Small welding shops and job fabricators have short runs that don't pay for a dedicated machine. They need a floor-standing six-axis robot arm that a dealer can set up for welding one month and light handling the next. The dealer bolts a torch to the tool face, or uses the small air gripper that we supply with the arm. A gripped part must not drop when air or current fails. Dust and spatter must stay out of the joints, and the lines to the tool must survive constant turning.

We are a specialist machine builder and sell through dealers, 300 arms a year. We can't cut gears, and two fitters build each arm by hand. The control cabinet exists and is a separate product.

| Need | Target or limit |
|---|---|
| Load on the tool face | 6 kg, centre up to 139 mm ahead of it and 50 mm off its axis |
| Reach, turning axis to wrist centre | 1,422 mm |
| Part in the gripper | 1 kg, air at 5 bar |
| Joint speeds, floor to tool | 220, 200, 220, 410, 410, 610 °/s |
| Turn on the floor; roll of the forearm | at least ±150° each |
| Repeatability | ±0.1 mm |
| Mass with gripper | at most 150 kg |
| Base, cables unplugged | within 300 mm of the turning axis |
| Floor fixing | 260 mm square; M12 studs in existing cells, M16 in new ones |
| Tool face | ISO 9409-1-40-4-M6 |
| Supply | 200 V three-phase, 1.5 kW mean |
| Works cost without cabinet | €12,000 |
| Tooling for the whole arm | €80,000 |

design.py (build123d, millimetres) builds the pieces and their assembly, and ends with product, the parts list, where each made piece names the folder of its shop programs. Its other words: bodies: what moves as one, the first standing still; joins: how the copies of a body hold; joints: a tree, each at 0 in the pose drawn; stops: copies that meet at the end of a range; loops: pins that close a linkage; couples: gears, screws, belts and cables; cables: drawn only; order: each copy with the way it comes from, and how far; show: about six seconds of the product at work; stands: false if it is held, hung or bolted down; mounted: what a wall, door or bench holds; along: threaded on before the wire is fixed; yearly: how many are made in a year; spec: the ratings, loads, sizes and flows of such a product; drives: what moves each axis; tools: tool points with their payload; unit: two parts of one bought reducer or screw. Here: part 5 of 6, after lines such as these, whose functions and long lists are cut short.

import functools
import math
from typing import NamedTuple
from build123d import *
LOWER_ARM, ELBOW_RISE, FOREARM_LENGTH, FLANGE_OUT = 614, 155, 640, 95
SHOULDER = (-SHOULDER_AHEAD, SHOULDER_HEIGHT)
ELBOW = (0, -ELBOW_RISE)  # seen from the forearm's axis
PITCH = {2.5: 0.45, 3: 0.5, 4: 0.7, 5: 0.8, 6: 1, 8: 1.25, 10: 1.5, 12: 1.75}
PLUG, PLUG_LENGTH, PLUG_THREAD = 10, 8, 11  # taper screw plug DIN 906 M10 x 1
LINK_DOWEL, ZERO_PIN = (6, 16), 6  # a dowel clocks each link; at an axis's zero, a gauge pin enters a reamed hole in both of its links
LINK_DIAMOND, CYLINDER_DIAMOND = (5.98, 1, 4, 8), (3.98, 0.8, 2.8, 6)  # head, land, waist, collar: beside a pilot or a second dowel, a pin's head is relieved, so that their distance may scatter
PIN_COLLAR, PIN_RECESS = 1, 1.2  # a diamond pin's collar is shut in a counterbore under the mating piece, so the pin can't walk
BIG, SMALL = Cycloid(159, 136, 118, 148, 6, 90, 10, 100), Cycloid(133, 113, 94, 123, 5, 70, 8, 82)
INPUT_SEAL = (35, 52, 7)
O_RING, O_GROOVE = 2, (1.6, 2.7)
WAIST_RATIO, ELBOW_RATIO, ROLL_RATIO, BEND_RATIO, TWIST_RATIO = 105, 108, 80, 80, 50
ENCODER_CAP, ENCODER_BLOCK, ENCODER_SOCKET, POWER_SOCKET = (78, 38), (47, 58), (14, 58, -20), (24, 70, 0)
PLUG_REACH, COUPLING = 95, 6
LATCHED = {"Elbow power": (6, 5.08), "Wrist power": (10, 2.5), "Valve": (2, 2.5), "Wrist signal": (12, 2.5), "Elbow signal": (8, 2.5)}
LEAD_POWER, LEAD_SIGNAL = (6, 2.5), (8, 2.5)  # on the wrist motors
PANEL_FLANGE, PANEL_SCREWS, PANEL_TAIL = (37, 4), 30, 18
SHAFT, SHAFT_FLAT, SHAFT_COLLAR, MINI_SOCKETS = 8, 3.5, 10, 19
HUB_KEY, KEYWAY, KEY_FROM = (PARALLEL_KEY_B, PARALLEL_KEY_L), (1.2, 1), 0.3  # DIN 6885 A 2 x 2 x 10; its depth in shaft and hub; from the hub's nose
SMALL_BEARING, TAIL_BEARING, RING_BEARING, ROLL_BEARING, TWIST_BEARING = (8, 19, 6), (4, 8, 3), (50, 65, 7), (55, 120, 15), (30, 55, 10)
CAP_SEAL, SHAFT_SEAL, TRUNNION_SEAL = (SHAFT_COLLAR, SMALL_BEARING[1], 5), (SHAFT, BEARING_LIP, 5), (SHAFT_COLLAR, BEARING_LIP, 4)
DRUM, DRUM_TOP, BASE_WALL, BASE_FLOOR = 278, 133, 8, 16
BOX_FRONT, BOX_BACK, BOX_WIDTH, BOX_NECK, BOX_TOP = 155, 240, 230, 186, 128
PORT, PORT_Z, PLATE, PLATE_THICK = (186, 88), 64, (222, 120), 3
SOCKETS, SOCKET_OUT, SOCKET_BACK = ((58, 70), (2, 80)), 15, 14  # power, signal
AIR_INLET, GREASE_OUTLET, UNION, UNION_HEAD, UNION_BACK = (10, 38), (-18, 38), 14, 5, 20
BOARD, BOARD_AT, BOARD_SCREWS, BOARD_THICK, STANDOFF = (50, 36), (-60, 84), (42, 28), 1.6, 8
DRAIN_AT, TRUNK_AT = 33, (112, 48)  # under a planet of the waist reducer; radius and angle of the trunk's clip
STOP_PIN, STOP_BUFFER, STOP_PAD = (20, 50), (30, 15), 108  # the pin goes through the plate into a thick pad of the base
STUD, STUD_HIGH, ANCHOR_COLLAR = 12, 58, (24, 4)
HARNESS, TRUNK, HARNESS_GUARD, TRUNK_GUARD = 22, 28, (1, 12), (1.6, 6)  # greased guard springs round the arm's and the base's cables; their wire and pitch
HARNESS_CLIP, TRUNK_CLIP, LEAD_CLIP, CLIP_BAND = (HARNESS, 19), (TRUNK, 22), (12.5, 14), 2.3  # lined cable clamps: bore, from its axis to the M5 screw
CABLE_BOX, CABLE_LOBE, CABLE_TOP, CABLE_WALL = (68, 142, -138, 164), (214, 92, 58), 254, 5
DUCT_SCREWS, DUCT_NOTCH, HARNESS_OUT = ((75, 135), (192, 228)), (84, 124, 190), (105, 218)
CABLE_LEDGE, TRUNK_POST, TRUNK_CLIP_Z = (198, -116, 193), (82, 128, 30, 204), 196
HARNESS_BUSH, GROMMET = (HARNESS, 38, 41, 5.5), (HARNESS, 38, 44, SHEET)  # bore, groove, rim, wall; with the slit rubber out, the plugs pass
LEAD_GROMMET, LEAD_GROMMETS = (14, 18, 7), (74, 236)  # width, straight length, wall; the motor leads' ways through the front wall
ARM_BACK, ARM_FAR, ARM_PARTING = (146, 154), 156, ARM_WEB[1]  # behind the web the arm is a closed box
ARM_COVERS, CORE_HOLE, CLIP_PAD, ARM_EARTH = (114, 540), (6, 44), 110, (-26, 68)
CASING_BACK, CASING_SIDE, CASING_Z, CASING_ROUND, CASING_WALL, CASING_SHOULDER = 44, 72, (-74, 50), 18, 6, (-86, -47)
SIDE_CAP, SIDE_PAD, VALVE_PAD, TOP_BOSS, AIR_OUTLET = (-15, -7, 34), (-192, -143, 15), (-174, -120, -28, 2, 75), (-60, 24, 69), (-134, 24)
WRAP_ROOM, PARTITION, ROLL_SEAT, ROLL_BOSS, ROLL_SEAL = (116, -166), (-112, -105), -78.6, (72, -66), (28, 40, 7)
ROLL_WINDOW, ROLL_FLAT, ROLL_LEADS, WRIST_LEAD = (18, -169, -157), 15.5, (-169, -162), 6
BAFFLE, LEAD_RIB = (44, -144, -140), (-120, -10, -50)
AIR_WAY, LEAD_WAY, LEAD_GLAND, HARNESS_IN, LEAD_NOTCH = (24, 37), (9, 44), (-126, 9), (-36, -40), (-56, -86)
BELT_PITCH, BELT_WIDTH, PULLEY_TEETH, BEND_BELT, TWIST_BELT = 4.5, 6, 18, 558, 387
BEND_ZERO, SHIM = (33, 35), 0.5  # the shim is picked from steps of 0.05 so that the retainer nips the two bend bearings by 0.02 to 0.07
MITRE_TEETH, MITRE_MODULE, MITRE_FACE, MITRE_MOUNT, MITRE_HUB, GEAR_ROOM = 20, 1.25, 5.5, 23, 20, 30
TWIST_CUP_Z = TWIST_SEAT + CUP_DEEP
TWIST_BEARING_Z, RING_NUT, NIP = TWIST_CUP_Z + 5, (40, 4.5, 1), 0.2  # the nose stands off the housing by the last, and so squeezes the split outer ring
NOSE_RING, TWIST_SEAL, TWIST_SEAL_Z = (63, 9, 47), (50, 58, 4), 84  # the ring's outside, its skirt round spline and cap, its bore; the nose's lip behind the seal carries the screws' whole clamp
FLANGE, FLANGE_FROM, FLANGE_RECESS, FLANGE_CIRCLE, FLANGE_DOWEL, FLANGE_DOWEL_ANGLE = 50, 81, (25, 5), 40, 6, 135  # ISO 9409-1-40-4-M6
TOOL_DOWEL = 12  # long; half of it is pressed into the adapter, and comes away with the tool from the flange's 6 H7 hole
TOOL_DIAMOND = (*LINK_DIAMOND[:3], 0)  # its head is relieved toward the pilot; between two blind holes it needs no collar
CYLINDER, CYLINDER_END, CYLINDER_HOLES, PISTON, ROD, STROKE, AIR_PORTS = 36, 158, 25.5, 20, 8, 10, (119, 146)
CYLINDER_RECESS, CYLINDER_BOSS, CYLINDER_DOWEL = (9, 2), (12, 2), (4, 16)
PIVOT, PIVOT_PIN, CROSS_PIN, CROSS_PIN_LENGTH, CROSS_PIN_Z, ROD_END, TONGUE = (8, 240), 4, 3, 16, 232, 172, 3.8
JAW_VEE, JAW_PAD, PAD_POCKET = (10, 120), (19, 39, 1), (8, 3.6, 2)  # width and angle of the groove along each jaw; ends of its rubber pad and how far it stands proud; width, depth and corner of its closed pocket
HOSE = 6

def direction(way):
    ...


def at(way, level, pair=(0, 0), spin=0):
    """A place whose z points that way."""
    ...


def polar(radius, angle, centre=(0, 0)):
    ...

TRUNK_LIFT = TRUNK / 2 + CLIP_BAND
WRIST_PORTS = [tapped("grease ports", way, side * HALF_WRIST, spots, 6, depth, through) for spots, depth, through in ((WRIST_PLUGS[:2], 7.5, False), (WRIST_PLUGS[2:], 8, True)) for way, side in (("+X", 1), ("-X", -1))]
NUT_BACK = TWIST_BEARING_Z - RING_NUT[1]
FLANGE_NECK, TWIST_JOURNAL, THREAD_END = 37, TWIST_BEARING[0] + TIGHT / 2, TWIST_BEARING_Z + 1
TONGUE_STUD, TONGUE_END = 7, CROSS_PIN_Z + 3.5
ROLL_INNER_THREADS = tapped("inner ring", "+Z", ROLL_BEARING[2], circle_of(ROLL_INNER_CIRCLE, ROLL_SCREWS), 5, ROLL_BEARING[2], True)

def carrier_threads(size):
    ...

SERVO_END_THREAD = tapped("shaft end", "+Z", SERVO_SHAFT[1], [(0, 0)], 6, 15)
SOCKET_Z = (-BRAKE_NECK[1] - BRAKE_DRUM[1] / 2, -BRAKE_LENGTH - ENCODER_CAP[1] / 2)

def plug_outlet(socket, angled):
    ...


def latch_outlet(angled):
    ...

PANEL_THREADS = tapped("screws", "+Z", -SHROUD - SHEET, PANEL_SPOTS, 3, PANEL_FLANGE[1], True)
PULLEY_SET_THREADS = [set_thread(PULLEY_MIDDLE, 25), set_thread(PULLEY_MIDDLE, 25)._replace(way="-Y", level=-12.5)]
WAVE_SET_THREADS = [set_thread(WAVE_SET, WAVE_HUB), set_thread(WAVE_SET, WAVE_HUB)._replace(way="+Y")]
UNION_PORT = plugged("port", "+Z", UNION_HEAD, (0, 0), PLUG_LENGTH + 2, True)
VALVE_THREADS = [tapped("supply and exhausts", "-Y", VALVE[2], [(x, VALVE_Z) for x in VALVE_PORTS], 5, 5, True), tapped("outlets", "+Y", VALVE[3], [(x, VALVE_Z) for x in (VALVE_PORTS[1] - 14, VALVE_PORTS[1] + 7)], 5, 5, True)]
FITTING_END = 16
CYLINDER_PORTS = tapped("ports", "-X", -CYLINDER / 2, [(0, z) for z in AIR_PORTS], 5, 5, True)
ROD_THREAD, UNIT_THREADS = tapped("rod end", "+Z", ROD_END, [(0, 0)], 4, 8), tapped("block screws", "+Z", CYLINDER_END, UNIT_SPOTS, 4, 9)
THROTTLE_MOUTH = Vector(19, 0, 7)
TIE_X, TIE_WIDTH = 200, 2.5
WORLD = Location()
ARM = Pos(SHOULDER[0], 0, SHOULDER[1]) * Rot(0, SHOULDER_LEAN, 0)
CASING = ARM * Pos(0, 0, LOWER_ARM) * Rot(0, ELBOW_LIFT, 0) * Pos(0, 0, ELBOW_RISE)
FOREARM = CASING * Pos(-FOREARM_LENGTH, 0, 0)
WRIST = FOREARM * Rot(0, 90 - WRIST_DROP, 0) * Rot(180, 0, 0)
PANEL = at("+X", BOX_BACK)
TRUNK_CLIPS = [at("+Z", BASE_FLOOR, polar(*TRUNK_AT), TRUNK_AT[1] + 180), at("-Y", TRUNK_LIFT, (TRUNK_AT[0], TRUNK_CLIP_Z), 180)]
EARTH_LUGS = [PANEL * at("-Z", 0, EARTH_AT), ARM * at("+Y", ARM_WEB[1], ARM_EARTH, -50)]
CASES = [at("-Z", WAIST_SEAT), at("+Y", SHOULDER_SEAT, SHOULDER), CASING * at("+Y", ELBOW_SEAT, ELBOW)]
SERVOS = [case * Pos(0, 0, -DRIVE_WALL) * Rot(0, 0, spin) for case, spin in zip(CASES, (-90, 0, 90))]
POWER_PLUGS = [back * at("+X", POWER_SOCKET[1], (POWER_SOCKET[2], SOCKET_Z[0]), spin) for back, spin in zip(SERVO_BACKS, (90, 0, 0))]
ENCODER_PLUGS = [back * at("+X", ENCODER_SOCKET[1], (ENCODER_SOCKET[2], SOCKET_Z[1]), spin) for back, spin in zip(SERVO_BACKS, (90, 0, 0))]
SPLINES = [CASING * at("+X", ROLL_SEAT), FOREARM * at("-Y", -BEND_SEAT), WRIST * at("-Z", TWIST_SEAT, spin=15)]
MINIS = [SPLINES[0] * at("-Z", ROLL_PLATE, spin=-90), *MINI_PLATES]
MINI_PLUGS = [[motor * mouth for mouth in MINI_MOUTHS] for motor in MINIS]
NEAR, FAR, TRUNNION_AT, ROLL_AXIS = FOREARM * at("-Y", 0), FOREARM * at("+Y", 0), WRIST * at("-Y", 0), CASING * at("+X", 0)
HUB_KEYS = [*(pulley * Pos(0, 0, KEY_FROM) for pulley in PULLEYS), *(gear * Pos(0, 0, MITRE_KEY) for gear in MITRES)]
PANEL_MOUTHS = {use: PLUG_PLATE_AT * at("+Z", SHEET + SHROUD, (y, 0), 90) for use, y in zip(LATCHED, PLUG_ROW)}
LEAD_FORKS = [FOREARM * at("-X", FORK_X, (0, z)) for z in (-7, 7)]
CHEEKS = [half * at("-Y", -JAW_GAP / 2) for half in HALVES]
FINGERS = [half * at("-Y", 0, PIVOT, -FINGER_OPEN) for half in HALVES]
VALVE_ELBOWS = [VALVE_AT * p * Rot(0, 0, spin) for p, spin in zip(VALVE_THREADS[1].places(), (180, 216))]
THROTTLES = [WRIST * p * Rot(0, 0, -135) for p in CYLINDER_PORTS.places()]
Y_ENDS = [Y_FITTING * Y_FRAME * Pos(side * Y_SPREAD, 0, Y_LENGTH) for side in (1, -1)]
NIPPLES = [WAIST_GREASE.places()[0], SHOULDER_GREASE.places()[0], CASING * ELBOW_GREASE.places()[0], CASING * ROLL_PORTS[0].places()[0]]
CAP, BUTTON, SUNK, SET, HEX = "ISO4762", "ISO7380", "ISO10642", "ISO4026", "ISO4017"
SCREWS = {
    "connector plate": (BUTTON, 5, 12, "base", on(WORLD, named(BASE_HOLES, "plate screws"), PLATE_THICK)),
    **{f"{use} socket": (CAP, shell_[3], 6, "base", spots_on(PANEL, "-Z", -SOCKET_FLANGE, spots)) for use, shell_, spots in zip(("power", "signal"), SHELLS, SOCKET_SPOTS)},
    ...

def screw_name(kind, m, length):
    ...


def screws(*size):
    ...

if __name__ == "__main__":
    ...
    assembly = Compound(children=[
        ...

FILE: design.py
        *screws(BUTTON, 5, 12),  # Button screw M5x12
        *screws(BUTTON, 6, 8),  # Button screw M6x8
        *screws(HEX, 6, 12),  # Hexagon screw M6x12
        *screws(SUNK, 3, 8),  # Countersunk screw M3x8
        *screws(SET, 3, 5),  # Set screw M3x5
        *screws(SET, 6, 6),  # Set screw M6x6
    ])


# ---------------------------------------------------------------- product

def xyz(vector):
    return [round(v, 4) for v in vector]


def where(frame, *p):
    return xyz((frame * Pos(*(p or (0, 0, 0)))).position)


def way_of(frame, way="+Z"):
    return xyz((frame * Pos(direction(way))).position - frame.position)


def copies(piece, *numbers):
    return [f"{piece}-{n}" for n in numbers or (1,)]


def ones(*pieces):
    return [f"{piece}-1" for piece in pieces]


def screw_copies(name):
    keys, size = list(SCREWS), SCREWS[name][:3]
    first = sum(len(SCREWS[k][4]) for k in keys[:keys.index(name)] if SCREWS[k][:3] == size) + 1
    return copies(screw_name(*size), *range(first, first + len(SCREWS[name][4])))


def motor(kind, n, parts=("stator", "brake", "encoder")):
    return [f"{kind} motor {part}-{n}" for part in parts]


def bearing(kind, n=1):
    return [f"{kind} bearing outer ring-{n}", f"{kind} bearing inner ring-{n}"]


def female(*patterns):
    return [{"male": False, "d": h.d, "pitch": h.pitch, "from": where(p), "to": where(p, 0, 0, -h.depth)} for h in patterns for p in h.places()]


def male(d, length, pitch=0):
    return [{"male": True, "d": d, "pitch": pitch or PITCH[d], "from": [0, 0, 0], "to": [0, 0, -length]}]


def made(material, finish, *names):
    return {name: {"folder": name.lower().replace(" ", "_"), "material": material, "finish": finish} for name in names}


def bought(name, material, finish, grams, threads=(), **more):
    return {"bought": name, "material": material, "finish": finish, "grams": grams, **({"threads": threads} if threads else {}), **more}


def coupling(socket, place=None):
    """The thread between a motor's socket, at that place, and its plug."""
    return [{"male": bool(place), "d": socket[0], "pitch": 1, "from": where(place or WORLD), "to": where(place or WORLD, 0, 0, -COUPLING)}]


SERVO_THREADS = {"rotor": female(SERVO_END_THREAD), **{part: coupling(socket, at("+X", socket[1], (socket[2], z))) for part, socket, z in zip(("brake", "encoder"), (POWER_SOCKET, ENCODER_SOCKET), SOCKET_Z)}}
LATCH_RATING = {5.08: "600 V 15 A, for 0.2 to 2 mm2", 2.5: "250 V 5 A, for 0.08 to 0.75 mm2"}


def latched(form, key, size, threads=()):
    return bought(f"rectangular latching {form}, {size[0]} crimp contacts, pitch {size[1]}, {LATCH_RATING[size[1]]}, keying {key}", "PA6", "white plastic", round(1 + size[0] * size[1] / 6), threads)


def servo_pieces(kind, name, grams, threads=()):
    return {f"{kind} motor {part}": bought(name, material, finish, g, dict(threads).get(part)) for (part, material, finish), g in
            zip((("stator", "aluminium", "black paint"), ("rotor", "steel", "bright steel"), ("brake", "aluminium", "black paint"), ("encoder", "aluminium", "black paint")), grams)}


def cycloid_pieces(kind, name, size, grams):
    return {f"{kind} reducer {part}": bought(name, "alloy steel", finish, g, female(carrier_threads(size)) * (part == "carrier")) for (part, finish), g in zip((("case", "blackened steel"), ("carrier", "ground steel"), ("input gear", "bright steel")), grams)}


def wave_pieces(ratio, rated):
    name = f"strain wave reducer, cup component set 17 with Oldham coupling, {ratio} to 1, {rated} N m"
    return {f"Circular spline {ratio}": bought(name, "cast iron", "grey steel", 75), f"Flexspline {ratio}": bought(name, "alloy steel", "bright steel", 30),
            f"Wave generator {ratio}": bought(name, "bearing steel", "bright steel", 45, female(*WAVE_SET_THREADS))}


def bearing_pieces(kind, name, grams, threads=()):
    return {f"{kind} bearing {ring} ring": bought(name, "bearing steel", "ground steel", g, threads * (ring == "inner")) for ring, g in zip(("outer", "inner"), grams)}


def seal(sizes, grams):
    return bought("rotary shaft seal {} x {} x {}, type A, nbr".format(*sizes), "rubber", "black rubber", grams)


BLUE = "#1d3f9c paint"
CYLINDER_NAME = f"short-stroke air cylinder, bore {PISTON}, stroke {STROKE}, double acting, body {CYLINDER} square, holes {CYLINDER_HOLES} apart, rod {ROD}"
PIECES = {
    **made("cast iron", BLUE, "Base"), **made("ductile iron", BLUE, "Turret"),
    **made("aluminium A356", BLUE, "Cable box", "Duct hood", "Lower arm", "Elbow casing", "Rear cover", "Forearm", "Side cover"),
    **made("steel DC01", BLUE, "Cable box lid", "Duct plate", "Elbow plate", "Roll dog"),
    **made("aluminium 5052-H32", BLUE, "Harness cover", "Elbow cover"),
    **made("aluminium 6061-T6", BLUE, "Wrist housing", "Wrist nose"),
    **made("mild steel S235", "#d9b410 paint", "Transport bracket"),
    **made("mild steel S235", "zinc steel", "Connector plate", "Motor plate", "Bearing retainer"),
    **made("steel C45", "blackened steel", "Waist stop", "Cup washer", "Ring nut", "Shoulder bolt ring", "Elbow bolt ring"),
    **made("steel C45", "blackened steel", "Roll shaft", "Bend sleeve", "Trunnion", "Bend shaft", "Twist shaft", "Cross shaft", "Tongue"),
    **made("steel C45", "zinc steel", "Tool flange", "Finger", "Gripper cheek"),
    **made("aluminium 6061-T6", "aluminium", "Roll motor plate", "Bearing cap"), **made("aluminium 6061-T6", BLUE, "Nose ring"), **made("aluminium 6061-T6", "aluminium", "Tool adapter", "Gripper block"),
    **made("aluminium 5052-H32", "aluminium", "Hose tab"),
    **made("FR4", "green plastic", "Battery board"), **made("steel C45", "zinc steel", "Anchor bush"),
    **made("acetal (POM)", "white plastic", "Trunk shelf"), **made("steel DC01", BLUE, "Coil cover"), **made("steel DC01", "zinc steel", "Plug plate"), **made("steel C45", "blackened steel", "End washer"),
    **servo_pieces("Large", "AC servo motor 200 V 1.3 kW 6.2 N m, 4000 rpm at most, flange 130, with 24 V brake and 17 bit absolute encoder", (4000, 1500, 1300, 300), SERVO_THREADS),
    **servo_pieces("Elbow", "AC servo motor 200 V 0.6 kW 2.9 N m, 4000 rpm at most, flange 130, with 24 V brake and 17 bit absolute encoder", (2100, 800, 1300, 300), SERVO_THREADS),
    **servo_pieces("Wrist", "AC servo motor 200 V 100 W 0.32 N m, 6000 rpm at most, flange 40, keyway, with 24 V brake and 17 bit absolute encoder", (290, 110, 200, 60)),
    **cycloid_pieces("Large", f"cycloidal reducer, two-stage, size 42, {WAIST_RATIO} to 1, 412 N m, with main bearings and input gear", BIG, (2000, 4050, 250)),
    **cycloid_pieces("Elbow", f"cycloidal reducer, two-stage, size 25, {ELBOW_RATIO} to 1, 245 N m, with main bearings and input gear", SMALL, (1400, 2150, 250)),
    **wave_pieces(ROLL_RATIO, 22), **wave_pieces(TWIST_RATIO, 16),
    **bearing_pieces("Roll", "bolted crossed roller bearing 55 x 120 x 15, static 29.5 kN", (631, 369), female(ROLL_INNER_THREADS)),
    **bearing_pieces("Twist", "crossed roller bearing 30 x 55 x 10, split outer ring, 8.36 kN", (70, 50)),
    **bearing_pieces("Bend", "thin section ball bearing 6810-2RS C3, 50 x 65 x 7", (28, 24)),
    "Shaft bearing outer ring": {"bought": "BEARING 698"}, "Shaft bearing inner ring": {"bought": "BEARING 698"},
    **bearing_pieces("Tail", "miniature ball bearing MR84, 4 x 8 x 3", (0.4, 0.2)),
    "Bore circlip": bought("bore circlip DIN 472 19 x 1, groove 20 x 1.1", "spring steel", "blackened spring steel", 0.8, flexible=True),
    "Shim ring": bought(f"shim ring {RING_BEARING[1] - 5} x {RING_BEARING[1]} x {SHIM}, steel, picked to fit", "steel", "bright steel", 1.8),
    "Lock washer": bought("spring lock washer M4, DIN 127 B, 4.1 x 7.6 x 0.9", "spring steel", "zinc steel", 0.2),
    "Input seal": seal(INPUT_SEAL, 17), "Roll seal": seal(ROLL_SEAL, 9), "Flange seal": seal(TWIST_SEAL, 5), "Cap seal": seal(CAP_SEAL, 2), "Shaft seal": seal(SHAFT_SEAL, 1.5), "Trunnion seal": seal(TRUNNION_SEAL, 1.2),
    **{f"{kind} O-ring": {"bought": f"ORING {size.spigot - 2 * O_GROOVE[0]:g}x{O_RING}"} for kind, size in (("Large", BIG), ("Elbow", SMALL))},
    "Grease nipple": bought("grease nipple DIN 71412 A, M6", "steel", "zinc steel", 2, male(6, 5.5)),
    "Pulley": bought(f"timing pulley S4.5M, {PULLEY_TEETH} teeth, {BELT_WIDTH} mm belt, bore {SHAFT} with keyway", "aluminium 6061", "aluminium", 11, female(*PULLEY_SET_THREADS)),
    "Parallel key": bought("parallel key DIN6885 A {0} x {0} x {1}, steel C45".format(*HUB_KEY), "steel C45", "bright steel", 0.3),
    **{f"{kind} belt": bought(f"timing belt S4.5M, {BELT_WIDTH} wide, endless, {length} long", "rubber", "black rubber", round(length / 55), flexible=True) for kind, length in (("Bend", BEND_BELT), ("Twist", TWIST_BELT))},
    "Mitre gear": bought(f"mitre bevel gear, hardened, module {MITRE_MODULE}, {MITRE_TEETH} teeth, bore {SHAFT} with keyway", "alloy steel", "blackened steel", 30),
    "Anchor stud": {"bought": f"ROD M{STUD}x{STUD_HIGH}"}, "Anchor nut": {"bought": f"ISO4032 M{STUD}"}, "Earth nut": {"bought": "ISO4032 M4"}, "Bulkhead nut": {"bought": f"ISO4035 M{UNION}x1"},
    "Screw plug": bought(f"taper screw plug DIN906 M{PLUG}x1, steel, hexagon socket 5", "mild steel S235", "blackened steel", 3.9, male(PLUG, PLUG_LENGTH, 1)),
    **{piece: bought("hardened dowel pin {} m6 x {}, steel, ISO 8734".format(*size), "hardened steel, 60 HRC", "ground steel", grams)
       for piece, size, grams in (("Stop pin", STOP_PIN, 122), ("Link dowel", LINK_DOWEL, 3.5), ("Cross pin", (CROSS_PIN, CROSS_PIN_LENGTH), 0.9))},
    **{piece: bought(f"hardened diamond locating pin with collar {diamond[3]} x {PIN_COLLAR}, shank {d} m6 x {length // 2}, head {diamond[0]} x {length // 2}, steel", "hardened steel, 60 HRC", "ground steel", grams)
       for piece, (d, length), diamond, grams in (("Diamond pin", LINK_DOWEL, LINK_DIAMOND, 2.9), ("Cylinder dowel", CYLINDER_DOWEL, CYLINDER_DIAMOND, 1.3))},
    "Tool dowel": bought(f"hardened diamond locating pin, shank {FLANGE_DOWEL} m6 x {TOOL_DOWEL // 2}, head {TOOL_DIAMOND[0]} x {TOOL_DOWEL // 2}, steel", "hardened steel, 60 HRC", "ground steel", 2),
    "Pivot pin": bought(f"hardened dowel pin with head, {PIVOT_PIN} m6 x 18", "hardened steel, 60 HRC", "bright steel", 2.3),
    "Stop buffer": bought("polyurethane spring bush {} x {} x {}, 90 Shore A".format(STOP_PIN[0], *STOP_BUFFER), "polyurethane rubber", "black rubber", 7),
    "Jaw pad": bought(f"nitrile rubber gripper pad with V face, {PAD_POCKET[0]} x {JAW_PAD[1] - JAW_PAD[0]} x 4, 80 Shore A", "rubber", "black rubber", 0.6),
    "Jaw spring": bought("compression spring, wire 1.5, mean diameter 10, 12.5 coils with 10.5 active, free length 40, ends ground, 4.9 N/mm", "spring steel", "bright steel", 5.4),
    "Power socket": bought("circular bayonet flange socket, shell 36, insert 36-7, 47 contacts: 40 of size 16 (13 A, to 1.5 mm2) and 7 of size 12 (23 A, to 4 mm2), 500 V", "aluminium", "aluminium", 160),
    "Signal socket": bought("circular bayonet flange socket, shell 24, key W, 31 contacts, 250 V 13 A", "aluminium", "aluminium", 70),
    **{piece: bought(f"circular motor plug, {form}, keyed, 6 contacts, 250 V 23 A", "aluminium", "black paint", 45, coupling(POWER_SOCKET)) for piece, form in (("Power plug", "straight"), ("Angled power plug", "angled"))},
    **{piece: bought(f"circular encoder plug, {form}, keyed, 10 contacts, 30 V 3 A", "zinc", "black paint", 25, coupling(ENCODER_SOCKET)) for piece, form in (("Encoder plug", "straight"), ("Angled encoder plug", "angled"))},
    "Earth lug": bought("ring terminal M4, for 2.5 mm2", "copper", "tin", 1),
    **{f"{use} socket": latched("panel socket", "X", size, female(PANEL_THREADS)) for use, size in LATCHED.items()}, **{f"{use} plug": latched("cable plug", "X", size) for use, size in LATCHED.items()},
    "Lead power plug": latched("motor plug, angled", "Y", LEAD_POWER), "Lead signal plug": latched("encoder plug, angled", "Y", LEAD_SIGNAL),
    "Lead fork": bought("heat-shrink breakout boot, two ways, for a 6 mm cable", "rubber", "black rubber", 1),
    "Window bush": bought(f"oval strain relief grommet, slit, {ROLL_WINDOW[0]} x 30, for two {WRIST_LEAD} mm cables", "rubber", "black rubber", 2),
    "Standoff": bought("hexagon standoff M3 x 8, male and female", "brass", "brass", 1.5, male(3, PLATE_THICK) + [{"male": False, "d": 3, "pitch": 0.5, "from": [0, 0, STANDOFF], "to": [0, 0, STANDOFF - 6]}]),
    "Battery": bought("lithium battery ER17505, 3.6 V 3.6 Ah, with lead and plug", "steel", "purple plastic", 26),
    "Battery clip": bought("battery clip for a 17 mm cell, M3", "steel", "zinc steel", 7),
    **{f"{kind} clip": bought(f"rubber-lined cable clamp, bore {sizes[0]}, one M5 screw", "steel", "zinc steel", 10) for kind, sizes in (("Harness", HARNESS_CLIP), ("Trunk", TRUNK_CLIP), ("Lead", LEAD_CLIP))},
    **{piece: bought("rubber grommet {0} x {1}, slit, for a wall of {3}".format(*sizes), "rubber", "black rubber", 4) for piece, sizes in (("Grommet", GROMMET), ("Harness bush", HARNESS_BUSH))},
    "Lead grommet": bought(f"oval rubber grommet, slit, {LEAD_GROMMET[0]} x {sum(LEAD_GROMMET[:2])}, {LEAD_GROMMET[2]} mm panel", "rubber", "black rubber", 3),
    "Cable gland": bought("cable gland M8 x 1, cable 3 to 5 mm", "brass", "chrome", 7, male(8, 6, 1)),
    "Cable tie": bought("cable tie 2.5 x 500", "PA6", "black plastic", 1.5, flexible=True),
    "Lead tie": bought("cable tie 2.5 x 100", "PA6", "white plastic", 0.3, flexible=True),
    "Bulkhead union": bought(f"bulkhead union M{UNION} x 1, port M{PLUG} x 1 to push-in socket for 6 mm hose", "brass", "chrome", 24, male(UNION, UNION_BACK, 1) + female(UNION_PORT)),
    "Drain fitting": bought(f"push-in grease fitting, taper thread M{PLUG} x 1, for 6 mm hose", "brass", "chrome", 12, male(PLUG, PLUG_LENGTH, 1)),
    "Blank tail": bought("blanking plug with grip, for a 6 mm push-in socket", "PA6", "black plastic", 5),
    "Y fitting": bought("push-in Y fitting on a swivel elbow, stem M10 x 1 with a third socket, for 6 mm hose", "PBT", "light grey plastic", 24, male(10, 8, 1)),
    "Hose fitting": bought("push-in swivel elbow M5, for 6 mm hose", "brass", "chrome", 7, male(5, 4)),
    "Check fitting": bought("push-in fitting M5 with non-return valve, for 6 mm hose", "brass", "chrome", 6, male(5, 4)),
    "Silencer": bought("sintered silencer M5", "brass", "brass", 3, male(5, 4)),
    "Throttle": bought("one-way throttle elbow M5, for 6 mm hose", "PBT", "light grey plastic", 8, male(5, 4)),
    **{piece: bought("solenoid valve 5/2, M5, 24 V 2.5 W", *rest) for piece, *rest in (("Valve", "aluminium", "aluminium", 60, female(*VALVE_THREADS)), ("Valve coil", "PA6", "black plastic", 55), ("Valve cap", "PA6", "black plastic", 5))},
    "Gripper cylinder": bought(CYLINDER_NAME, "aluminium", "aluminium", 110, female(CYLINDER_PORTS, UNIT_THREADS)),
    "Piston rod": bought(CYLINDER_NAME, "steel", "chrome", 22, female(ROD_THREAD)),
    **{screw_name(*row[:3]): {"bought": "{} M{}x{}".format(*row[:3]), "finish": "blackened steel"} for row in SCREWS.values()},
}
PIECES["Tongue"]["threads"] = [{"male": True, "d": 4, "pitch": PITCH[4], "from": [0, 0, ROD_END - 1.2], "to": [0, 0, ROD_END - TONGUE_STUD]}]
PIECES["Tool flange"]["threads"] = [{"male": True, "d": TWIST_BEARING[0], "pitch": RING_NUT[2], "from": [0, 0, THREAD_END], "to": [0, 0, TWIST_CUP_Z]}]
PIECES["Ring nut"]["threads"] = [{"male": False, "d": TWIST_BEARING[0], "pitch": RING_NUT[2], "from": [0, 0, TWIST_BEARING_Z], "to": [0, 0, NUT_BACK]}]

PLUGS = [("Angled power plug-1", "Angled encoder plug-1"), ("Power plug-1", "Encoder plug-1"), ("Angled power plug-2", "Angled encoder plug-2")]
PANEL_SOCKETS, PANEL_PLUGS = ([f"{use} {half}-1" for use in LATCHED] for half in ("socket", "plug"))
MOTOR_PLUGS = [[f"Lead power plug-{n}", f"Lead signal plug-{n}"] for n in (1, 2, 3)]
BODIES = {
    "base": [*ones("Base", "Large reducer carrier", "Diamond pin")],
    "turret": [*ones("Turret", "Transport bracket", "Cable box", "Cable box lid", "Duct hood", "Duct plate", "Harness bush", "Lead tie"), "Trunk clip-2", "Screw plug-2", *PLUGS[0], *PLUGS[1], *motor("Large", 1), *motor("Large", 2),
               "Link dowel-2", "Diamond pin-4", *copies("Lead grommet", 2, 3), *(c for piece in ("Large reducer case", "Large O-ring", "Input seal", "Grease nipple") for c in copies(piece, 1, 2))],
    "waist rotor": ones("Large motor rotor", "Large reducer input gear"),
    "shoulder rotor": ["Large motor rotor-2", "Large reducer input gear-2"],
    "lower arm": [*ones("Lower arm", "Harness cover", "Elbow cover", "Shoulder bolt ring", "Elbow bolt ring", "Elbow reducer carrier"), "Large reducer carrier-2", "Earth lug-2", "Lock washer-2",
                  *copies("Grommet", 1, 2), *copies("Diamond pin", 2, 3), *copies("Harness clip", 1, 2), *copies("Screw plug", 3, 4)],
    "casing": [*ones("Elbow casing", "Rear cover", "Elbow plate", "Lead grommet", "Lead clip", "Cable gland", "Blank tail", "Elbow reducer case", "Elbow O-ring", "Roll bearing outer ring", "Roll seal", "Shaft seal", "Roll motor plate",
                     "Circular spline 80", "Valve", "Valve coil", "Valve cap", "Check fitting", "Y fitting", "Plug plate", "Coil cover"), *PANEL_SOCKETS, *PANEL_PLUGS, *MOTOR_PLUGS[0],
               "Harness bush-2", "Lead tie-2", "Input seal-3", *PLUGS[2], *copies("Grease nipple", 3, 4), *copies("Silencer", 1, 2), *copies("Hose fitting", 1, 2), *motor("Elbow", 1), *motor("Wrist", 1)],
    "elbow rotor": ones("Elbow motor rotor", "Elbow reducer input gear"),
    "roll rotor": ones("Wrist motor rotor", "Wave generator 80"),
    "forearm": [*ones("Forearm", "Roll shaft", "Window bush", "Roll bearing inner ring", "Flexspline 80", "Cup washer", "Roll dog", "Cable tie", "Bend belt", "Twist belt", "Bend sleeve", "Bearing cap", "Bearing retainer", "Shim ring",
                      "Bend bearing inner ring", "Shaft bearing outer ring", "Bore circlip", "Cap seal"), "Circular spline 80-2", "Bend bearing outer ring-2", "Link dowel-1", *MOTOR_PLUGS[1], *MOTOR_PLUGS[2],
                *copies("Lead fork", 1, 2), *copies("Side cover", 1, 2), *copies("Motor plate", 1, 2), *motor("Wrist", 2), *motor("Wrist", 3)],
    "bend rotor": ["Wrist motor rotor-2", "Pulley-1", "Parallel key-1"],
    "bend shaft": [*ones("Bend shaft", "Shaft bearing inner ring", "Tail bearing inner ring", "End washer"), "Pulley-2", "Parallel key-2", "Wave generator 80-2"],
    "twist rotor": ["Wrist motor rotor-3", "Pulley-3", "Parallel key-3"],
    "wrist": [*ones("Wrist housing", "Wrist nose", "Nose ring", "Trunnion", "Bend bearing outer ring", "Tail bearing outer ring", "Circular spline 50", "Twist bearing outer ring", "Flange seal", "Trunnion seal"),
              *(f"{piece}-2" for piece in ("Flexspline 80", "Cup washer", "Bearing cap", "Bore circlip", "Cap seal", "Bend bearing inner ring")), *copies("Shaft bearing outer ring", 2, 3, 4)],
    "cross shaft": ["Cross shaft-1", "Pulley-4", "Mitre gear-1", *copies("Shaft bearing inner ring", 3, 4), *copies("Parallel key", 4, 5), *copies("End washer", 2, 3)],
    "twist shaft": ["Twist shaft-1", "Mitre gear-2", "Parallel key-6", "End washer-4", "Wave generator 50-1", "Shaft bearing inner ring-2", "Tail bearing inner ring-2"],
    "flange": [*ones("Tool flange", "Twist bearing inner ring", "Ring nut", "Flexspline 50", "Tool dowel", "Tool adapter", "Cylinder dowel", "Hose tab", "Gripper cylinder", "Gripper block"), "Cup washer-3", "Tail bearing outer ring-2",
               *copies("Throttle", 1, 2), *copies("Gripper cheek", 1, 2), *copies("Pivot pin", 1, 2)],
    "piston": ones("Piston rod", "Tongue", "Jaw spring", "Cross pin"),
    "rear finger": ones("Finger", "Jaw pad"), "front finger": ["Finger-2", "Jaw pad-2"],
}
for screw_set, row in SCREWS.items():
    BODIES[row[3]] += screw_copies(screw_set)


def hinge(name, carrier, body, frame, way="+Z", limits=None, posed=0):
    return {"name": name, "type": "hinge", "on": carrier, "moves": body, "at": where(frame), "axis": way_of(frame, way), **({"range": [v - posed for v in limits]} if limits else {})}


def put(names, frame, way, travel):
    return {"put": [names] if isinstance(names, str) else names, "from": way_of(frame, way), "travel": travel}


def first(*names):
    return {"put": list(names)}


def drive_in(*sets, travel=0):
    return [put(screw_copies(name), SCREWS[name][4][0], "+Z", travel or SCREWS[name][2] + 12) for name in sets]


def set_screws(name):
    return [put(screw, place, "+Z", 30) for screw, place in zip(screw_copies(name), SCREWS[name][4])]


def route(names, frame, *moves):
    return {"put": names, "path": [xyz((frame * Pos(move)).position - frame.position) for move in moves]}


def group(name, *steps):
    return {"group": name, "steps": list(steps)}


def servo_steps(axis, kind, n, k):
    """A large motor takes its input gear on the bench."""
    return group(f"{axis} motor", first(*motor(kind, n, ("stator", "rotor", "brake", "encoder"))), put(f"{kind} reducer input gear-{n}", SERVOS[k], "+Z", 45), *drive_in(f"{axis} gear"))


def reducer_steps(axis, kind, n, k):
    return [put(f"Input seal-{k + 1}", SERVOS[k], "-Z", 220 if k == 0 else 90), put(f"Grease nipple-{k + 1}", NIPPLES[k], "+Z", 220 if k == 0 else 12),
            group(f"{axis} reducer", first(f"{kind} reducer case-{n}", f"{kind} reducer carrier-{n}"), put(f"{kind} O-ring-{n}", CASES[k], "-Z", 12)), put(f"@{axis} reducer", CASES[k], "+Z", 90), *drive_in(f"{axis} case")]


def plug_in(names, places):
    return [put(name, place, "+Z", 8) for name, place in zip(names, places)]


def hub_steps(hub, key, way, washer=0):
    """The key is laid in, the hub slides over it from that way, and the end screw draws it home."""
    place = HUB_KEYS[key - 1]
    steps = [route([f"Parallel key-{key}"], place, (2, 0, 0), direction(way) * 20), put(hub, place, way, 20)]
    return steps + ([put(f"End washer-{washer}", place, way, 10), *drive_in(f"end screw {washer}")] if washer else [])


def cap_steps(axis, k, wave):
    """Bearing, circlip and seal go into a cap, then the shaft that already carries the wave generator."""
    return [group(f"{axis} wave", first(f"{axis.title()} shaft-1"), put(wave, SPLINES[k], "-Z", 35), *set_screws(f"{axis} wave")),
            group(f"{axis} cap", first(f"Bearing cap-{k}"), *(put(names, SPLINES[k], "-Z", 18) for names in (bearing("Shaft", k), f"Bore circlip-{k}", f"Cap seal-{k}")), put(f"@{axis} wave", SPLINES[k], "-Z", 35),
                  *(hub_steps("Mitre gear-2", 6, "-Z", 4) if axis == "twist" else [*hub_steps("Pulley-2", 2, "+Z", 1), *set_screws("bend shaft pulley")]))]

def belt_motor_steps(axis, n):
    place = MINIS[n - 1]
    return [group(f"{axis} motor", first(*motor("Wrist", n, ("stator", "rotor", "brake", "encoder"))), put(f"Motor plate-{n - 1}", place, "+Z", 30), *drive_in(f"{axis} motor"),
                  *hub_steps(f"Pulley-{2 * n - 3}", 2 * n - 3, "+Z"), *set_screws(f"{axis} rotor pulley")),
            put(f"@{axis} motor", place, "+Z", 115), {"put": [f"{axis.title()} belt-1"], "in_place": "wound"}, *drive_in(f"{axis} plate")]


ORDER = [
    first("Base-1"), group("stop", first("Waist stop-1"), put("Stop pin-1", WORLD, "+Z", 40), put("Stop buffer-1", WORLD, "+Z", 20)), put("@stop", WORLD, "+Z", 30), *drive_in("waist stop"),
    put("Drain fitting-1", WORLD, "+X", 190), put("Diamond pin-1", WORLD, "+Z", 130), route(["Trunk clip-1"], WORLD, (0, 0, 50), (-10, -25, 0), (0, 0, 80)), *drive_in("base clip", travel=130),
    put("Trunk shelf-1", WORLD, "+Z", 30), *drive_in("shelf"),  # the tested harness is laid in the open base, and its plugs are led up through the turret's slot
    group("turret", first("Turret-1"), put(["Link dowel-2", "Diamond pin-4"], WORLD, "+Z", 12), put("Screw plug-2", WORLD, "-Y", 60), *reducer_steps("waist", "Large", 1, 0)),
    put("@turret", WORLD, "+Z", 100), *drive_in("waist carrier"),
    servo_steps("waist", "Large", 1, 0), route(["@waist motor"], WORLD, (0, 0, 109), (15, 0, 0), (0, 0, 420)), *drive_in("waist motor", travel=430),  # the boss overhangs the motor
    group("cable box", first("Cable box-1"), put("Harness bush-1", WORLD, "+Y", 15), put("Trunk clip-2", WORLD, "+Z", 75), *drive_in("turret clip", travel=170), put(copies("Lead grommet", 2, 3), WORLD, "+Z", 40)),
    put("@cable box", WORLD, "+Z", 200), *drive_in("cable box", travel=250),
    route([PLUGS[0][0]], WORLD, (0, COUPLING + 3, 0), (46, 0, 0), (0, 0, 100)), route([PLUGS[0][1]], WORLD, (0, COUPLING + 3, 0), (0, 0, 60)),
    *reducer_steps("shoulder", "Large", 2, 1), group("arm", first("Lower arm-1"), put(copies("Diamond pin", 2, 3), ARM, "-Y", 12), put(copies("Screw plug", 3, 4), ARM, "+X", 12)),
    put("@arm", WORLD, "+Y", 100), put("Shoulder bolt ring-1", WORLD, "+Y", 80), *drive_in("shoulder carrier"),
    servo_steps("shoulder", "Large", 2, 1), put("@shoulder motor", WORLD, "-Y", 220), *drive_in("shoulder motor"), *plug_in(PLUGS[1], (POWER_PLUGS[1], ENCODER_PLUGS[1])),
    group("roll motor", first(*motor("Wrist", 1, ("stator", "rotor", "brake", "encoder"))), put("Roll motor plate-1", MINIS[0], "+Z", 30), put("Shaft seal-1", MINIS[0], "+Z", 30), *drive_in("roll motor"),
          put("Wave generator 80-1", MINIS[0], "+Z", 25), *set_screws("roll wave")),
    # The wrist leads are wound on the shaft on the bench, behind its bearing, and go in with it; the coil is let out and clipped with the barrel's window open.
    group("roll shaft", first("Roll shaft-1"), put("Link dowel-1", CASING, "-X", 15), put(bearing("Roll"), CASING, "+X", 110), *drive_in("roll shaft"), put("Window bush-1", CASING, "-Z", 10)),
    group("plug plate", first("Plug plate-1"), put(PANEL_SOCKETS, CASING, "-X", 15), *drive_in("lead sockets")),
    group("elbow", first("Elbow casing-1"), put("Harness bush-2", CASING, "+Y", 12), put("Lead grommet-1", CASING, "-Y", 22), route(["Lead clip-1"], CASING, (0, -6, 0), (0, 0, -20), (0, -64, 0)), *drive_in("lead clip"),
          put("Roll seal-1", CASING, "+X", 160), put("@roll shaft", CASING, "-X", 120), *drive_in("roll bearing", travel=45),
          put(ones("Circular spline 80", "Flexspline 80"), CASING, "+X", 150), put("Cup washer-1", CASING, "+X", 150), *drive_in("roll cup"), put("@roll motor", CASING, "+X", 140), *drive_in("roll spline"),
          put("@plug plate", CASING, "+X", 40), *drive_in("plug plate"),
          put("Grease nipple-4", NIPPLES[3], "+Z", 12), *drive_in("roll bearing plug", "roll outlet plug"), *reducer_steps("elbow", "Elbow", 1, 2)),
    put("@elbow", WORLD, "-Y", 100), put("Elbow bolt ring-1", WORLD, "+Y", 95), *drive_in("elbow carrier"),
    servo_steps("elbow", "Elbow", 1, 2), put("@elbow motor", WORLD, "-Y", 130), *drive_in("elbow motor"), *plug_in(PLUGS[2], (POWER_PLUGS[2], ENCODER_PLUGS[2])),
    *cap_steps("twist", 2, "Wave generator 50-1"), *cap_steps("bend", 1, "Wave generator 80-2"),
    group("flange", first("Tool flange-1"), put(bearing("Tail", 2), WRIST, "-Z", 10), put(bearing("Twist"), WRIST, "-Z", 25), put("Ring nut-1", WRIST, "-Z", 15), put("Flexspline 50-1", WRIST, "-Z", 15),
          put("Cup washer-3", WRIST, "-Z", 35), *drive_in("twist cup")),
    group("nose", first("Wrist nose-1"), put("Flange seal-1", WRIST, "+Z", 10)),
    group("twist unit", first("Nose ring-1"), put("@flange", WRIST, "+Z", 55), put("Circular spline 50-1", WRIST, "-Z", 15), put("@twist cap", WRIST, "-Z", 45), *drive_in("twist spline")),
    group("wrist", first("Wrist housing-1"), put([*bearing("Bend", 1), *bearing("Tail", 1)], WRIST, "+Y", 20), put("@twist unit", WRIST, "+Z", 60), put("@nose", WRIST, "+Z", 35), *drive_in("nose", *(f"wrist plugs {k}" for k in range(len(WRIST_PORTS))))),
    group("trunnion", first("Trunnion-1"), put("Trunnion seal-1", FAR, "-Z", 15), put(bearing("Shaft", 3), FAR, "-Z", 10), put("Cross shaft-1", FAR, "+Z", 65), put(bearing("Shaft", 4), FAR, "+Z", 25),
          *hub_steps("Mitre gear-1", 5, "-Z", 3), *hub_steps("Pulley-4", 4, "+Z", 2), *set_screws("cross shaft pulley")),
    group("forearm", first("Forearm-1"), put("@wrist", WRIST, "+Z", 110), put("@trunnion", FAR, "+Z", 60), *drive_in("trunnion"), put(bearing("Bend", 2), FAR, "+Z", 35), put("Shim ring-1", FAR, "+Z", 30),
          put("Bearing retainer-1", FAR, "+Z", 30), *drive_in("retainer"), put("Bend sleeve-1", NEAR, "+Z", 35), *drive_in("sleeve"), put(["Circular spline 80-2", "Flexspline 80-2"], NEAR, "+Z", 40),
          put("Cup washer-2", NEAR, "+Z", 35), *drive_in("bend cup"), put("@bend cap", NEAR, "+Z", 40), *drive_in("bend spline"),
          *belt_motor_steps("twist", 3), *plug_in(MOTOR_PLUGS[2], MINI_PLUGS[2]), *belt_motor_steps("bend", 2), *plug_in(MOTOR_PLUGS[1], MINI_PLUGS[1])),
    # The four sunk screws are driven in line and carry the forearm; the four beside the ribs take a straight ball-end driver, leant out by 10 degrees.
    put("@forearm", FOREARM, "-X", 20), *drive_in("sunk collar"), *(route(screw_copies("collar")[k:k + 2], FOREARM, (-30, 0, 0), (0, 0, z)) for k, z in ((0, 90), (2, -90))),
    put("Roll dog-1", NEAR, "+Z", 10), *drive_in("roll dog"),
    group("connector plate", first("Connector plate-1"), put(ones("Power socket", "Signal socket"), PANEL, "-Z", 25), *drive_in("power socket", "signal socket", "earth"), *(put(name, PANEL, "-Z", 25) for name in ones("Earth lug", "Lock washer", "Earth nut")),
          put(copies("Bulkhead union", 1, 2), PANEL, "+Z", 35), put(copies("Bulkhead nut", 1, 2), PANEL, "-Z", 25), put("Screw plug-1", PANEL, "+Z", 20), put(copies("Standoff", 1, 2, 3, 4), PANEL, "-Z", 10),
          put("Battery board-1", PANEL, "-Z", 20), *drive_in("board"), put("Battery clip-1", PANEL, "-Z", 25), put("Battery-1", PANEL, "-X", 60), *drive_in("battery clip")),
    put("@connector plate", PANEL, "+Z", 100), *drive_in("connector plate"),
    put(copies("Harness clip", 1, 2), WORLD, "+Y", 55), *drive_in("harness clips"), put("Earth lug-2", WORLD, "+Y", 60), put("Lock washer-2", WORLD, "+Y", 60), *drive_in("arm earth"),
    put(ones("Harness cover", "Elbow cover"), WORLD, "+Y", 20), *drive_in("harness cover"), put(copies("Grommet", 1, 2), WORLD, "+Y", 10),
    put("Cable box lid-1", WORLD, "+Z", 10), *drive_in("lid"), put("Duct hood-1", WORLD, "+Z", 20), *drive_in("hood"), put("Duct plate-1", WORLD, "-Y", 10), *drive_in("duct plate"),
    *plug_in(PANEL_PLUGS, PANEL_MOUTHS.values()), *plug_in(MOTOR_PLUGS[0], MINI_PLUGS[0]), put("Coil cover-1", WORLD, "+Y", 10), *drive_in("coil cover"),
    put("Rear cover-1", CASING, "+X", 30), *drive_in("rear cover"), put("Elbow plate-1", WORLD, "-Y", 10), *drive_in("elbow plate"),
    put("Side cover-1", NEAR, "+Z", 35), *drive_in("near cover"), put("Side cover-2", FAR, "+Z", 35), *drive_in("far cover"),
    group("adapter", first("Tool adapter-1"), put("Tool dowel-1", WRIST, "-Z", 12)), put("@adapter", WRIST, "+Z", 12), *drive_in("adapter"), put("Cylinder dowel-1", WRIST, "+Z", 12),
    *(group(f"finger {n}", first(f"Finger-{n}"), put(f"Jaw pad-{n}", place, "-X", 6)) for n, place in enumerate(FINGERS, 1)),
    group("gripper", first("Gripper cylinder-1", "Piston rod-1"), put(copies("Throttle", 1, 2), WRIST, "-X", 10), put("Tongue-1", WRIST, "+Z", 15), put("Jaw spring-1", WRIST, "+Z", 70), put("Gripper block-1", WRIST, "+Z", 85), *drive_in("block", travel=90), put("Cross pin-1", WRIST, "+Y", 15),
          put("@finger 1", WRIST, "+Y", 20), put("@finger 2", WRIST, "-Y", 20), put("Gripper cheek-1", CHEEKS[0], "+Z", 15), *drive_in("far cheek"), put("Gripper cheek-2", CHEEKS[1], "+Z", 15), *drive_in("near cheek")),
    put("Hose tab-1", WRIST, "+Z", 20), put("@gripper", WRIST, "+Z", 20), *drive_in("cylinder", travel=145), put(copies("Pivot pin", 1, 2), WRIST, "+Y", 22),
    put("Cable gland-1", CASING, "+Z", 15), put("Y fitting-1", CASING, "+Z", 15), put("Blank tail-1", Y_ENDS[1], "+Z", 15),
    group("valve", first(*ones("Valve", "Valve coil", "Valve cap")), put([*copies("Silencer", 1, 2), "Check fitting-1"], CASING, "-Y", 10), *(put(name, CASING, "+Y", 10) for name in copies("Hose fitting", 1, 2))), put("@valve", CASING, "+Z", 30), *drive_in("valve"),
    {"put": ["Cable tie-1", *copies("Lead tie", 1, 2), *copies("Lead fork", 1, 2)], "in_place": "tied"}, put("Transport bracket-1", WORLD, "+Z", 15), *drive_in("bracket"),
    put(copies("Anchor stud", 1, 2, 3, 4), WORLD, "-Z", 70), *(route(copies(f"Anchor {piece}", *pair), WORLD, (0, 0, 55), (0, y, 0)) for piece in ("bush", "nut") for pair, y in (((1, 2), -60), ((3, 4), 60))),
]

BEND = 3.2  # least radius of a cable, in diameters


def along(body, frame, *points, radius=0):
    """Corners of a cable's way, with the radius that they ask for."""
    return [(body, Vector(where(frame, *p)), radius) for p in points]


def leaving(body, place, *distances):
    return along(body, place, *[(0, 0, s) for s in distances])


def beside(corners_, offset, before, after):
    """A bundle's way at an offset, which is carried round each corner without twist; it runs on so far at its two ends."""
    ways, offset, out = [(b[1] - a[1]).normalized() for a, b in zip(corners_, corners_[1:])], Vector(offset), []
    for (body, p, radius), u, v in zip(corners_, ways[:1] + ways, ways + ways[-1:]):
        out.append((body, p + offset - u * (offset.dot(v) / (1 + u.dot(v))), radius - offset.dot(v) / max(u.cross(v).length, 0.01)))
        offset -= (u + v) * (offset.dot(v) / (1 + u.dot(v)))
    return [(out[0][0], out[0][1] - ways[0] * before, 0), *out[1:-1], (out[-1][0], out[-1][1] + ways[-1] * after, 0)]


def rounded(corners_, radius=0):
    """Body, point and direction along those corners; each is rounded as widely as its neighbours allow, up to its radius."""
    bodies, points, radii = zip(*corners_)
    legs, radii = [b - a for a, b in zip(points, points[1:])], [r or radius for r in radii]
    halves = [0, *(math.tan(math.radians(u.get_angle(v)) / 2) for u, v in zip(legs, legs[1:])), 0]
    room = [leg.length / max(radii[k] * halves[k] + radii[k + 1] * halves[k + 1], 1e-6) for k, leg in enumerate(legs)]
    through = [(bodies[0], points[0], legs[0].normalized())]
    for k in range(1, len(legs)):
        u, v, r, angle = legs[k - 1].normalized(), legs[k].normalized(), radii[k] * min(1, *room[k - 1:k + 1]), 2 * math.atan(halves[k])
        inward, steps = (v - u * u.dot(v)).normalized() if angle > 0.01 else Vector(), math.ceil(angle / 0.55)
        for a in [angle * n / steps for n in range(steps + 1)] if angle > 0.01 else [0]:
            p = points[k] + u * r * (math.sin(a) - halves[k]) + inward * r * (1 - math.cos(a))
            through += [(bodies[k], p, u * math.cos(a) + inward * math.sin(a))] * ((p - through[-1][1]).length > 2 and (p - points[-1]).length > 2)
    return [*through, (bodies[-1], points[-1], legs[-1].normalized())]


def cable(d, finish, through):
    return {"d": d, "finish": finish, "through": [[body, xyz(p), xyz(way)] for body, p, way in through]}


def lead(d, *runs, finish="black rubber", radius=0):
    return cable(d, finish, rounded([corner for run in runs for corner in run], radius or BEND * d))


def guard(d, wire, pitch, corners_):
    """A spring of that outside diameter round a bundle, in quarter turns; it keeps the bundle round, and takes the chafing."""
    way, out, through = rounded(corners_), Vector(1, 2, 3), []
    for (body, p, u), (_, q, v) in zip(way, way[1:]):
        steps = round((q - p).length / pitch * 4)
        for t in (n / steps for n in range(steps)):
            axis = (u * (1 - t) + v * t).normalized()
            out = axis.cross(out).normalized() * (d - wire) / 2
            through.append((body, p + (q - p) * t + (u - v) * ((q - p).length * t * (1 - t) / 2) + out, (axis.cross(out) + axis * pitch / math.tau).normalized()))
    return cable(wire, "bright steel", through)


# The trunk: down through the turret's clip and slot, round the well on the shelf, back along the guide wall as a rolling loop, through the base's clip,
# and in a bight that lets the connector plate come out by 120 mm. The loop is a half circle of the drum's whole height, and rolls 85 degrees each way.
# Each cable in it bends at 7.5 diameters or more, and the upper leg hangs free for 180 mm at most
TRUNK_LOW, TRUNK_HIGH, LOOP_AT, BIGHT, TRUNK_BEND, BIGHT_BEND = BASE_FLOOR + TRUNK_LIFT, DRUM_TOP + TRUNK / 2, 142, (123, 186, -64, 76), 44, 34
LOOP_RADIUS, LOOP_RUN = (TRUNK_HIGH - TRUNK_LOW) / 2, TRUNK_AT[0] * math.radians(LOOP_AT)


def wrapped(body, points):
    """Corners on the cylinder that the trunk runs on, each as the distance round it and the height."""
    return along(body, WORLD, *[(*polar(TRUNK_AT[0], math.degrees(s / TRUNK_AT[0])), z) for s, z in points], radius=2 * TRUNK_AT[0])


LOOP_BEND = [polar(LOOP_RADIUS, 90 - 15 * k, (LOOP_RUN, TRUNK_LOW + LOOP_RADIUS)) for k in range(13)]
TRUNK_DROP = [polar(TRUNK_BEND, 180 + 22.5 * k, (TRUNK_BEND, TRUNK_HIGH + TRUNK_BEND)) for k in range(5)]
TRUNK_WAY = [*wrapped("turret", [(0, TRUNK_CLIP_Z + 7), *TRUNK_DROP, *[(LOOP_RUN - 21 * k, TRUNK_HIGH) for k in range(10, 0, -1)], *LOOP_BEND[:6]]),
             *wrapped("base", [*LOOP_BEND[6:], *[(LOOP_RUN - 21 * k, TRUNK_LOW) for k in range(1, 8)]]), *along("base", TRUNK_CLIPS[0], (0, -14, TRUNK_LIFT), radius=TRUNK_AT[0]),
             *along("base", TRUNK_CLIPS[0], (0, 64, TRUNK_LIFT), radius=TRUNK_BEND), *along("base", WORLD, (BIGHT[0], BIGHT[2], TRUNK_LOW), BIGHT[1:], (BIGHT[1], BIGHT[2] + BIGHT_BEND, BIGHT[3]), radius=BIGHT_BEND)]
# The arm's harness: behind the turret to the shoulder's axis, up inside the arm, out on the elbow's axis, and over to the casing. It follows both joints by twisting
HARNESS_Y, HARNESS_LOOP, HARNESS_BEND = CLIP_PAD + HARNESS / 2 + CLIP_BAND, 215, 38
SHOULDER_LOOP = along("turret", WORLD, (HARNESS_OUT[0], CABLE_BOX[3] - 10, HARNESS_OUT[1]), (HARNESS_OUT[0], HARNESS_LOOP, HARNESS_OUT[1]), (SHOULDER[0], HARNESS_LOOP, HARNESS_OUT[1]),
                      (SHOULDER[0], HARNESS_LOOP, SHOULDER[1]), (SHOULDER[0], ARM_FAR, SHOULDER[1]), radius=50)
ELBOW_LOOP = along("casing", CASING, *[(x, y, z) for (x, z), y in ((ELBOW, ARM_FAR), (ELBOW, HARNESS_LOOP), (HARNESS_IN, HARNESS_LOOP), (HARNESS_IN, CASING_SIDE - 8))], radius=50)
HARNESS_WAY = [*SHOULDER_LOOP[:-1], *along("lower arm", ARM, (0, HARNESS_Y, 0), (0, HARNESS_Y, LOWER_ARM), radius=HARNESS_BEND), *ELBOW_LOOP[1:]]
COIL_X, COIL_RADIUS, COIL_STEP, COIL_CORNERS = (-155, -148.5), 55, 2.5, 13  # the wrist leads' clock spring, a corner every 45 degrees
SOCKET_X, UNION_X, BOARD_X = BOX_BACK - SOCKET_BACK, BOX_BACK + PLATE_THICK - UNION_BACK + 10, BOX_BACK - STANDOFF - BOARD_THICK - 7
GREY, GREEN, MOTOR_TAIL = "dark grey rubber", "green rubber", 4.5


def trunk(x, y, foot, top):
    """One cable's place in the trunk, from the base up."""
    return beside(TRUNK_WAY, (x, y, 0), top, foot)[::-1]


def harness(x, z, start, end):
    return beside(HARNESS_WAY, (x, 0, z), start, end)


def inlet(n, y, z, distance):
    """From the back of the power socket (0) or the signal socket (1)."""
    return leaving("base", at("-X", SOCKET_X, (SOCKETS[n][0] + y, SOCKETS[n][1] + z)), 0, distance)


def outlet(body, plug, socket, distance, angled=True, radius=0):
    return along(body, plug * plug_outlet(socket, angled), (0, 0, 0), (0, 0, distance), radius=radius)


def to_plug(use, distance):
    return leaving("casing", PANEL_MOUTHS[use] * latch_outlet(False), distance, 0)


def from_socket(use, distance):
    return leaving("casing", PANEL_MOUTHS[use], -PANEL_TAIL, -PANEL_TAIL - distance)


def to_motor(motor_, n, distance):
    return leaving("forearm" if motor_ else "casing", MINI_PLUGS[motor_][n] * latch_outlet(True), distance, 0)


def mouth(body, fitting, distance):
    return leaving(body, fitting, FITTING_END - 10, FITTING_END, FITTING_END + distance)


def elbow_mouth(body, fitting, distance):
    return leaving(body, fitting * at("+X", THROTTLE_MOUTH.X, (0, THROTTLE_MOUTH.Z)), -9, 0, distance)


def lug(body, n, distance):
    return leaving(body, EARTH_LUGS[n] * at("+X", 16, (0, 2.5)), 0, distance)


def coil(n, behind):
    """Through the clip, two turns round the roll shaft that wind up or open by half a turn, and through the window and the bore to a fork."""
    x, y = ROLL_LEADS[n], LEAD_RIB[1] - CLIP_BAND - LEAD_CLIP[0] / 2 + (n - 0.5) * WRIST_LEAD
    turns = [(COIL_X[n] + (x - COIL_X[n]) * max(0, k - 9) / 4, *polar(COIL_RADIUS - COIL_STEP * k, 45 * (k - 1.5))) for k in range(COIL_CORNERS)]
    return [*along("casing", CASING, (PARTITION[1] + behind, y, LEAD_RIB[2]), (COIL_X[n], y, LEAD_RIB[2]), turns[0]), *along("casing", CASING, *turns[1:7], radius=COIL_RADIUS), *along("forearm", CASING, *turns[7:], radius=COIL_RADIUS),
            *along("forearm", CASING, (x, -38, 8), (x, -38, -36), (x, 0, -36), (x, 0, 3 + 6.3 * n), (x - 50, 0, 3 + 6.3 * n)), *leaving("forearm", LEAD_FORKS[n], -35, 0)]


def motor_tail(motor_, n, start, end, *points):
    """From the power fork (0) or the signal fork (1) to a plug of the bend motor (1) or the twist motor (2)."""
    return lead(MOTOR_TAIL, leaving("forearm", LEAD_FORKS[n] * Pos((1.5 - motor_) * MOTOR_TAIL, 0, 0), 0, start), along("forearm", FOREARM, *points),
                to_motor(motor_, n, end), finish=GREY if n else "black rubber")


def gripper_hose(n, y):
    """From a valve outlet in a bow that leaves 130 mm for the roll, which takes 90, under the tie, and in a free loop to a throttle."""
    return lead(HOSE, elbow_mouth("casing", VALVE_ELBOWS[n], 24 - 10 * n), along("forearm", FOREARM, (404, 112 + y, 88 + 8 * n), (318, 126 + y, 70 + 9 * n), (262 - y, y, 53),
                (TIE_X - 22, y, 51.3), (128, 20 + y, 58 - 3 * n), (66 + 4 * n, 96 + y, 64 - 4 * n), (36 - 6 * n, 110 + y, -34), (23 - 14 * n, 104 + y, -100), (-11 - 16 * n, 92 + y, -158)),
                along("flange", WRIST, (18, -72 - y, 236 - 8 * n)), elbow_mouth("flange", THROTTLES[1 - n], 65 + 26 * n)[::-1], radius=400)


# The cabinet (left out) holds the six drives, the brake outputs and the stop circuit, which cuts the drives' contactor and drops all brakes.
# Rails, all from the cabinet's two plugs, and fused there. The cables are screened robot cables with thin-wall cores, one from the base to each plug; power and signal share no cable or plug.
#   waist and shoulder motors, 200 V three-phase, 7.5 A (21 A peak): 7 mm each, 4 x 1.25 mm2 and a brake pair, to the motor's plug
#   elbow motor, 4 A (11 A): 6.5 mm, 4 x 0.75 mm2 and a brake pair, to a 600 V 15 A plug on the plug plate; 7 mm on to the motor
#   wrist motors, 0.9 A each (2.9 A), on 250 V 5 A plugs: 4.5 mm (6 x 0.25) to the roll; 6 mm (10 x 0.25) by the plug plate to the power fork, and 4.5 mm on to bend and twist, which share earth and brake return
#   brakes, 24 V 2.2 A in all: in those leads; valve, 24 V 0.1 A: 3 mm (2 x 0.25) to the plug plate, then the valve's lead
#   encoders, 5 V 0.15 A each: each has its own supply pair of 0.25 mm2, which loses 0.08 V on the 3.8 m to the wrist, and a serial and a back-up pair of 0.14 mm2;
#     5 mm each to waist, shoulder and (by the plug plate) elbow, 4.5 mm to the roll, 6 mm (5 pairs, back-up shared) by the plug plate to the signal fork, and 4.5 mm on to bend and twist
#   encoder back-up, 3.6 V 0.3 mA: battery, battery board (diodes, 100 ohm against a short), its lead, two crimped splices behind the signal socket, the five back-up pairs
#   earth, 2.5 mm2: from the power socket to the base's own screw, and to the lower arm's; a core to each motor's frame earths turret, casing and forearm
# Each core has a contact of its own. Power socket: 18 phases, 11 brake cores and 2 valve cores on 31 of the 40 small contacts; the 2 earth wires and 5 earth cores on the 7 large ones.
# Signal socket: 12 supply cores, 12 serial cores and 5 screens on 29 of its 31.
# Air, 5 bar: pressure switch at the cabinet (left out), inlet, trunk hose, Y fitting (one branch is plugged), non-return fitting, valve, two hoses, throttles, cylinder. Without current the valve shuts the jaws, and the trapped air and a spring hold them.
CABLES = [
    lead(7, inlet(0, -21, -8, 11), along("base", WORLD, (206, 25, 62), (198, 2, 63)), trunk(1.1, 8.7, 3, 25), along("turret", WORLD, (98, 28, 236), (94, 74, 228), (45, 74, 228)),  # waist motor
         outlet("turret", POWER_PLUGS[0], POWER_SOCKET, 29)[::-1]),
    lead(5, inlet(1, -12, 9, 8), along("base", WORLD, (191, -17, 88)), trunk(-7.9, -5.7, 3, 26), along("turret", WORLD, (102, 4, 241), (86, 73, 243), (40, 73, 243)),  # waist encoder
         outlet("turret", ENCODER_PLUGS[0], ENCODER_SOCKET, 66)[::-1], finish=GREY),
    lead(7, inlet(0, -22, 3, 16), along("base", WORLD, (204, 17, 74), (198, -10, 76)), trunk(-5.9, 6.5, 3, 16), along("turret", WORLD, (88, 2, 248), (109, -74, 230), (36, -74, 230), (34, -78, 303)),  # shoulder motor
         along("turret", WORLD, (-42, -78, 300), (-42, -78, 366), (-20, -140, 372), radius=45), outlet("turret", POWER_PLUGS[1], POWER_SOCKET, 28, False, 45)[::-1]),
    lead(5, inlet(1, -7, 11, 19), along("base", WORLD, (185, -15, 87)), trunk(-3.7, -9.1, 3, 22), along("turret", WORLD, (88, -61, 238), (82, -74, 242), (48, -74, 242), (48, -70, 310)),  # shoulder encoder
         along("turret", WORLD, (-32, -71, 311), (-35, -74, 366), (-5, -158, 374), radius=45), outlet("turret", ENCODER_PLUGS[1], ENCODER_SOCKET, 26, False, 45)[::-1], finish=GREY),
    lead(6.5, inlet(0, -17, -15, 10), along("base", WORLD, (205, 27, 55), (193, 7, 58)), trunk(6.7, 2.9, 4, 33), along("turret", WORLD, (119, 32, 231), (112, 119, 215)),  # elbow motor
         harness(4.1, -5.3, 2, 7), along("casing", CASING, (-2, -17, -39), (20, -27, -25), (66, -42, 9)), to_plug("Elbow power", 25)),
    lead(5, inlet(1, 4, 2, 19), along("base", WORLD, (185, 1, 79)), trunk(5.9, -7.8, 16, 19), along("turret", WORLD, (118, -3, 240), (115, 61, 240)),  # elbow encoder
         harness(3.3, 5.6, 0, 0), along("casing", CASING, (-37, 53, -27), (-15, 49, -23), (71, 51, -13)), to_plug("Elbow signal", 14), finish=GREY),
    lead(MOTOR_TAIL, inlet(0, -18, 8, 9), along("base", WORLD, (200, 25, 79), (178, 0, 82)), trunk(1.3, -9.9, 7, 26), along("turret", WORLD, (112, 15, 242), (106, 111, 230)),  # roll motor
         harness(-1.6, 7.2, 0, 1), along("casing", CASING, (5, 37, 2), (42, 16, 30)), to_motor(0, 0, 9)),
    lead(MOTOR_TAIL, inlet(1, 3, -11, 26), along("base", WORLD, (188, -6, 69)), trunk(7.4, -2.9, 6, 17), along("turret", WORLD, (124, 5, 229), (126, 34, 230)),  # roll encoder
         harness(4.9, 0.6, 1, 14), along("casing", CASING, (-33, 44, -38), (26, 20, 21)), to_motor(0, 1, 18), finish=GREY),
    lead(WRIST_LEAD, inlet(0, -15, 13, 9), along("base", WORLD, (204, 31, 85), (185, 0, 85)), trunk(1.2, -4.3, 7, 23), along("turret", WORLD, (123, 11, 238), (123, 31, 237)),  # bend and twist motors
         harness(-1.1, 1.6, 3, 3), along("casing", CASING, (-41, 36, -32), (-10, -24, -26), (67, -25, -3)), to_plug("Wrist power", 23)),
    lead(WRIST_LEAD, inlet(1, -9, 4, 17), along("base", WORLD, (195, -13, 83)), trunk(-5.7, -0.3, 7, 41), along("turret", WORLD, (104, 55, 235), (100, 124, 222)),  # bend and twist encoders
         harness(-6.7, -1.5, 1, 0), along("casing", CASING, (-21, 52, -36), (16, 47, -25), (68, 40, -9)), to_plug("Wrist signal", 23), finish=GREY),
    lead(3, inlet(0, -16, 18, 8), along("base", WORLD, (209, 29, 87), (195, 6, 85)), trunk(-3.6, -4.7, 5, 28), along("turret", WORLD, (108, 12, 248), (104, 66, 238)),  # valve
         harness(-6.1, 3.4, 1, 0), along("casing", CASING, (3, 44, -24), (32, 29, -23), (62, 12, -37)), to_plug("Valve", 10)),
    lead(HOSE, leaving("base", at("-X", UNION_X, AIR_INLET), 0, 21), along("base", WORLD, (186, 13, 53), (186, 1, 75)), trunk(0.2, 1.9, 14, 34), along("turret", WORLD, (114, 42, 234), (107, 106, 221)),  # air
         harness(-2.5, -6.4, 1, 5), along("casing", CASING, (-32, 47, -31), (-73, 37, 16), (PARTITION[1] + 1, *AIR_WAY), (AIR_OUTLET[0], *AIR_WAY), (*AIR_OUTLET, VALVE_PAD[4] + 2))),
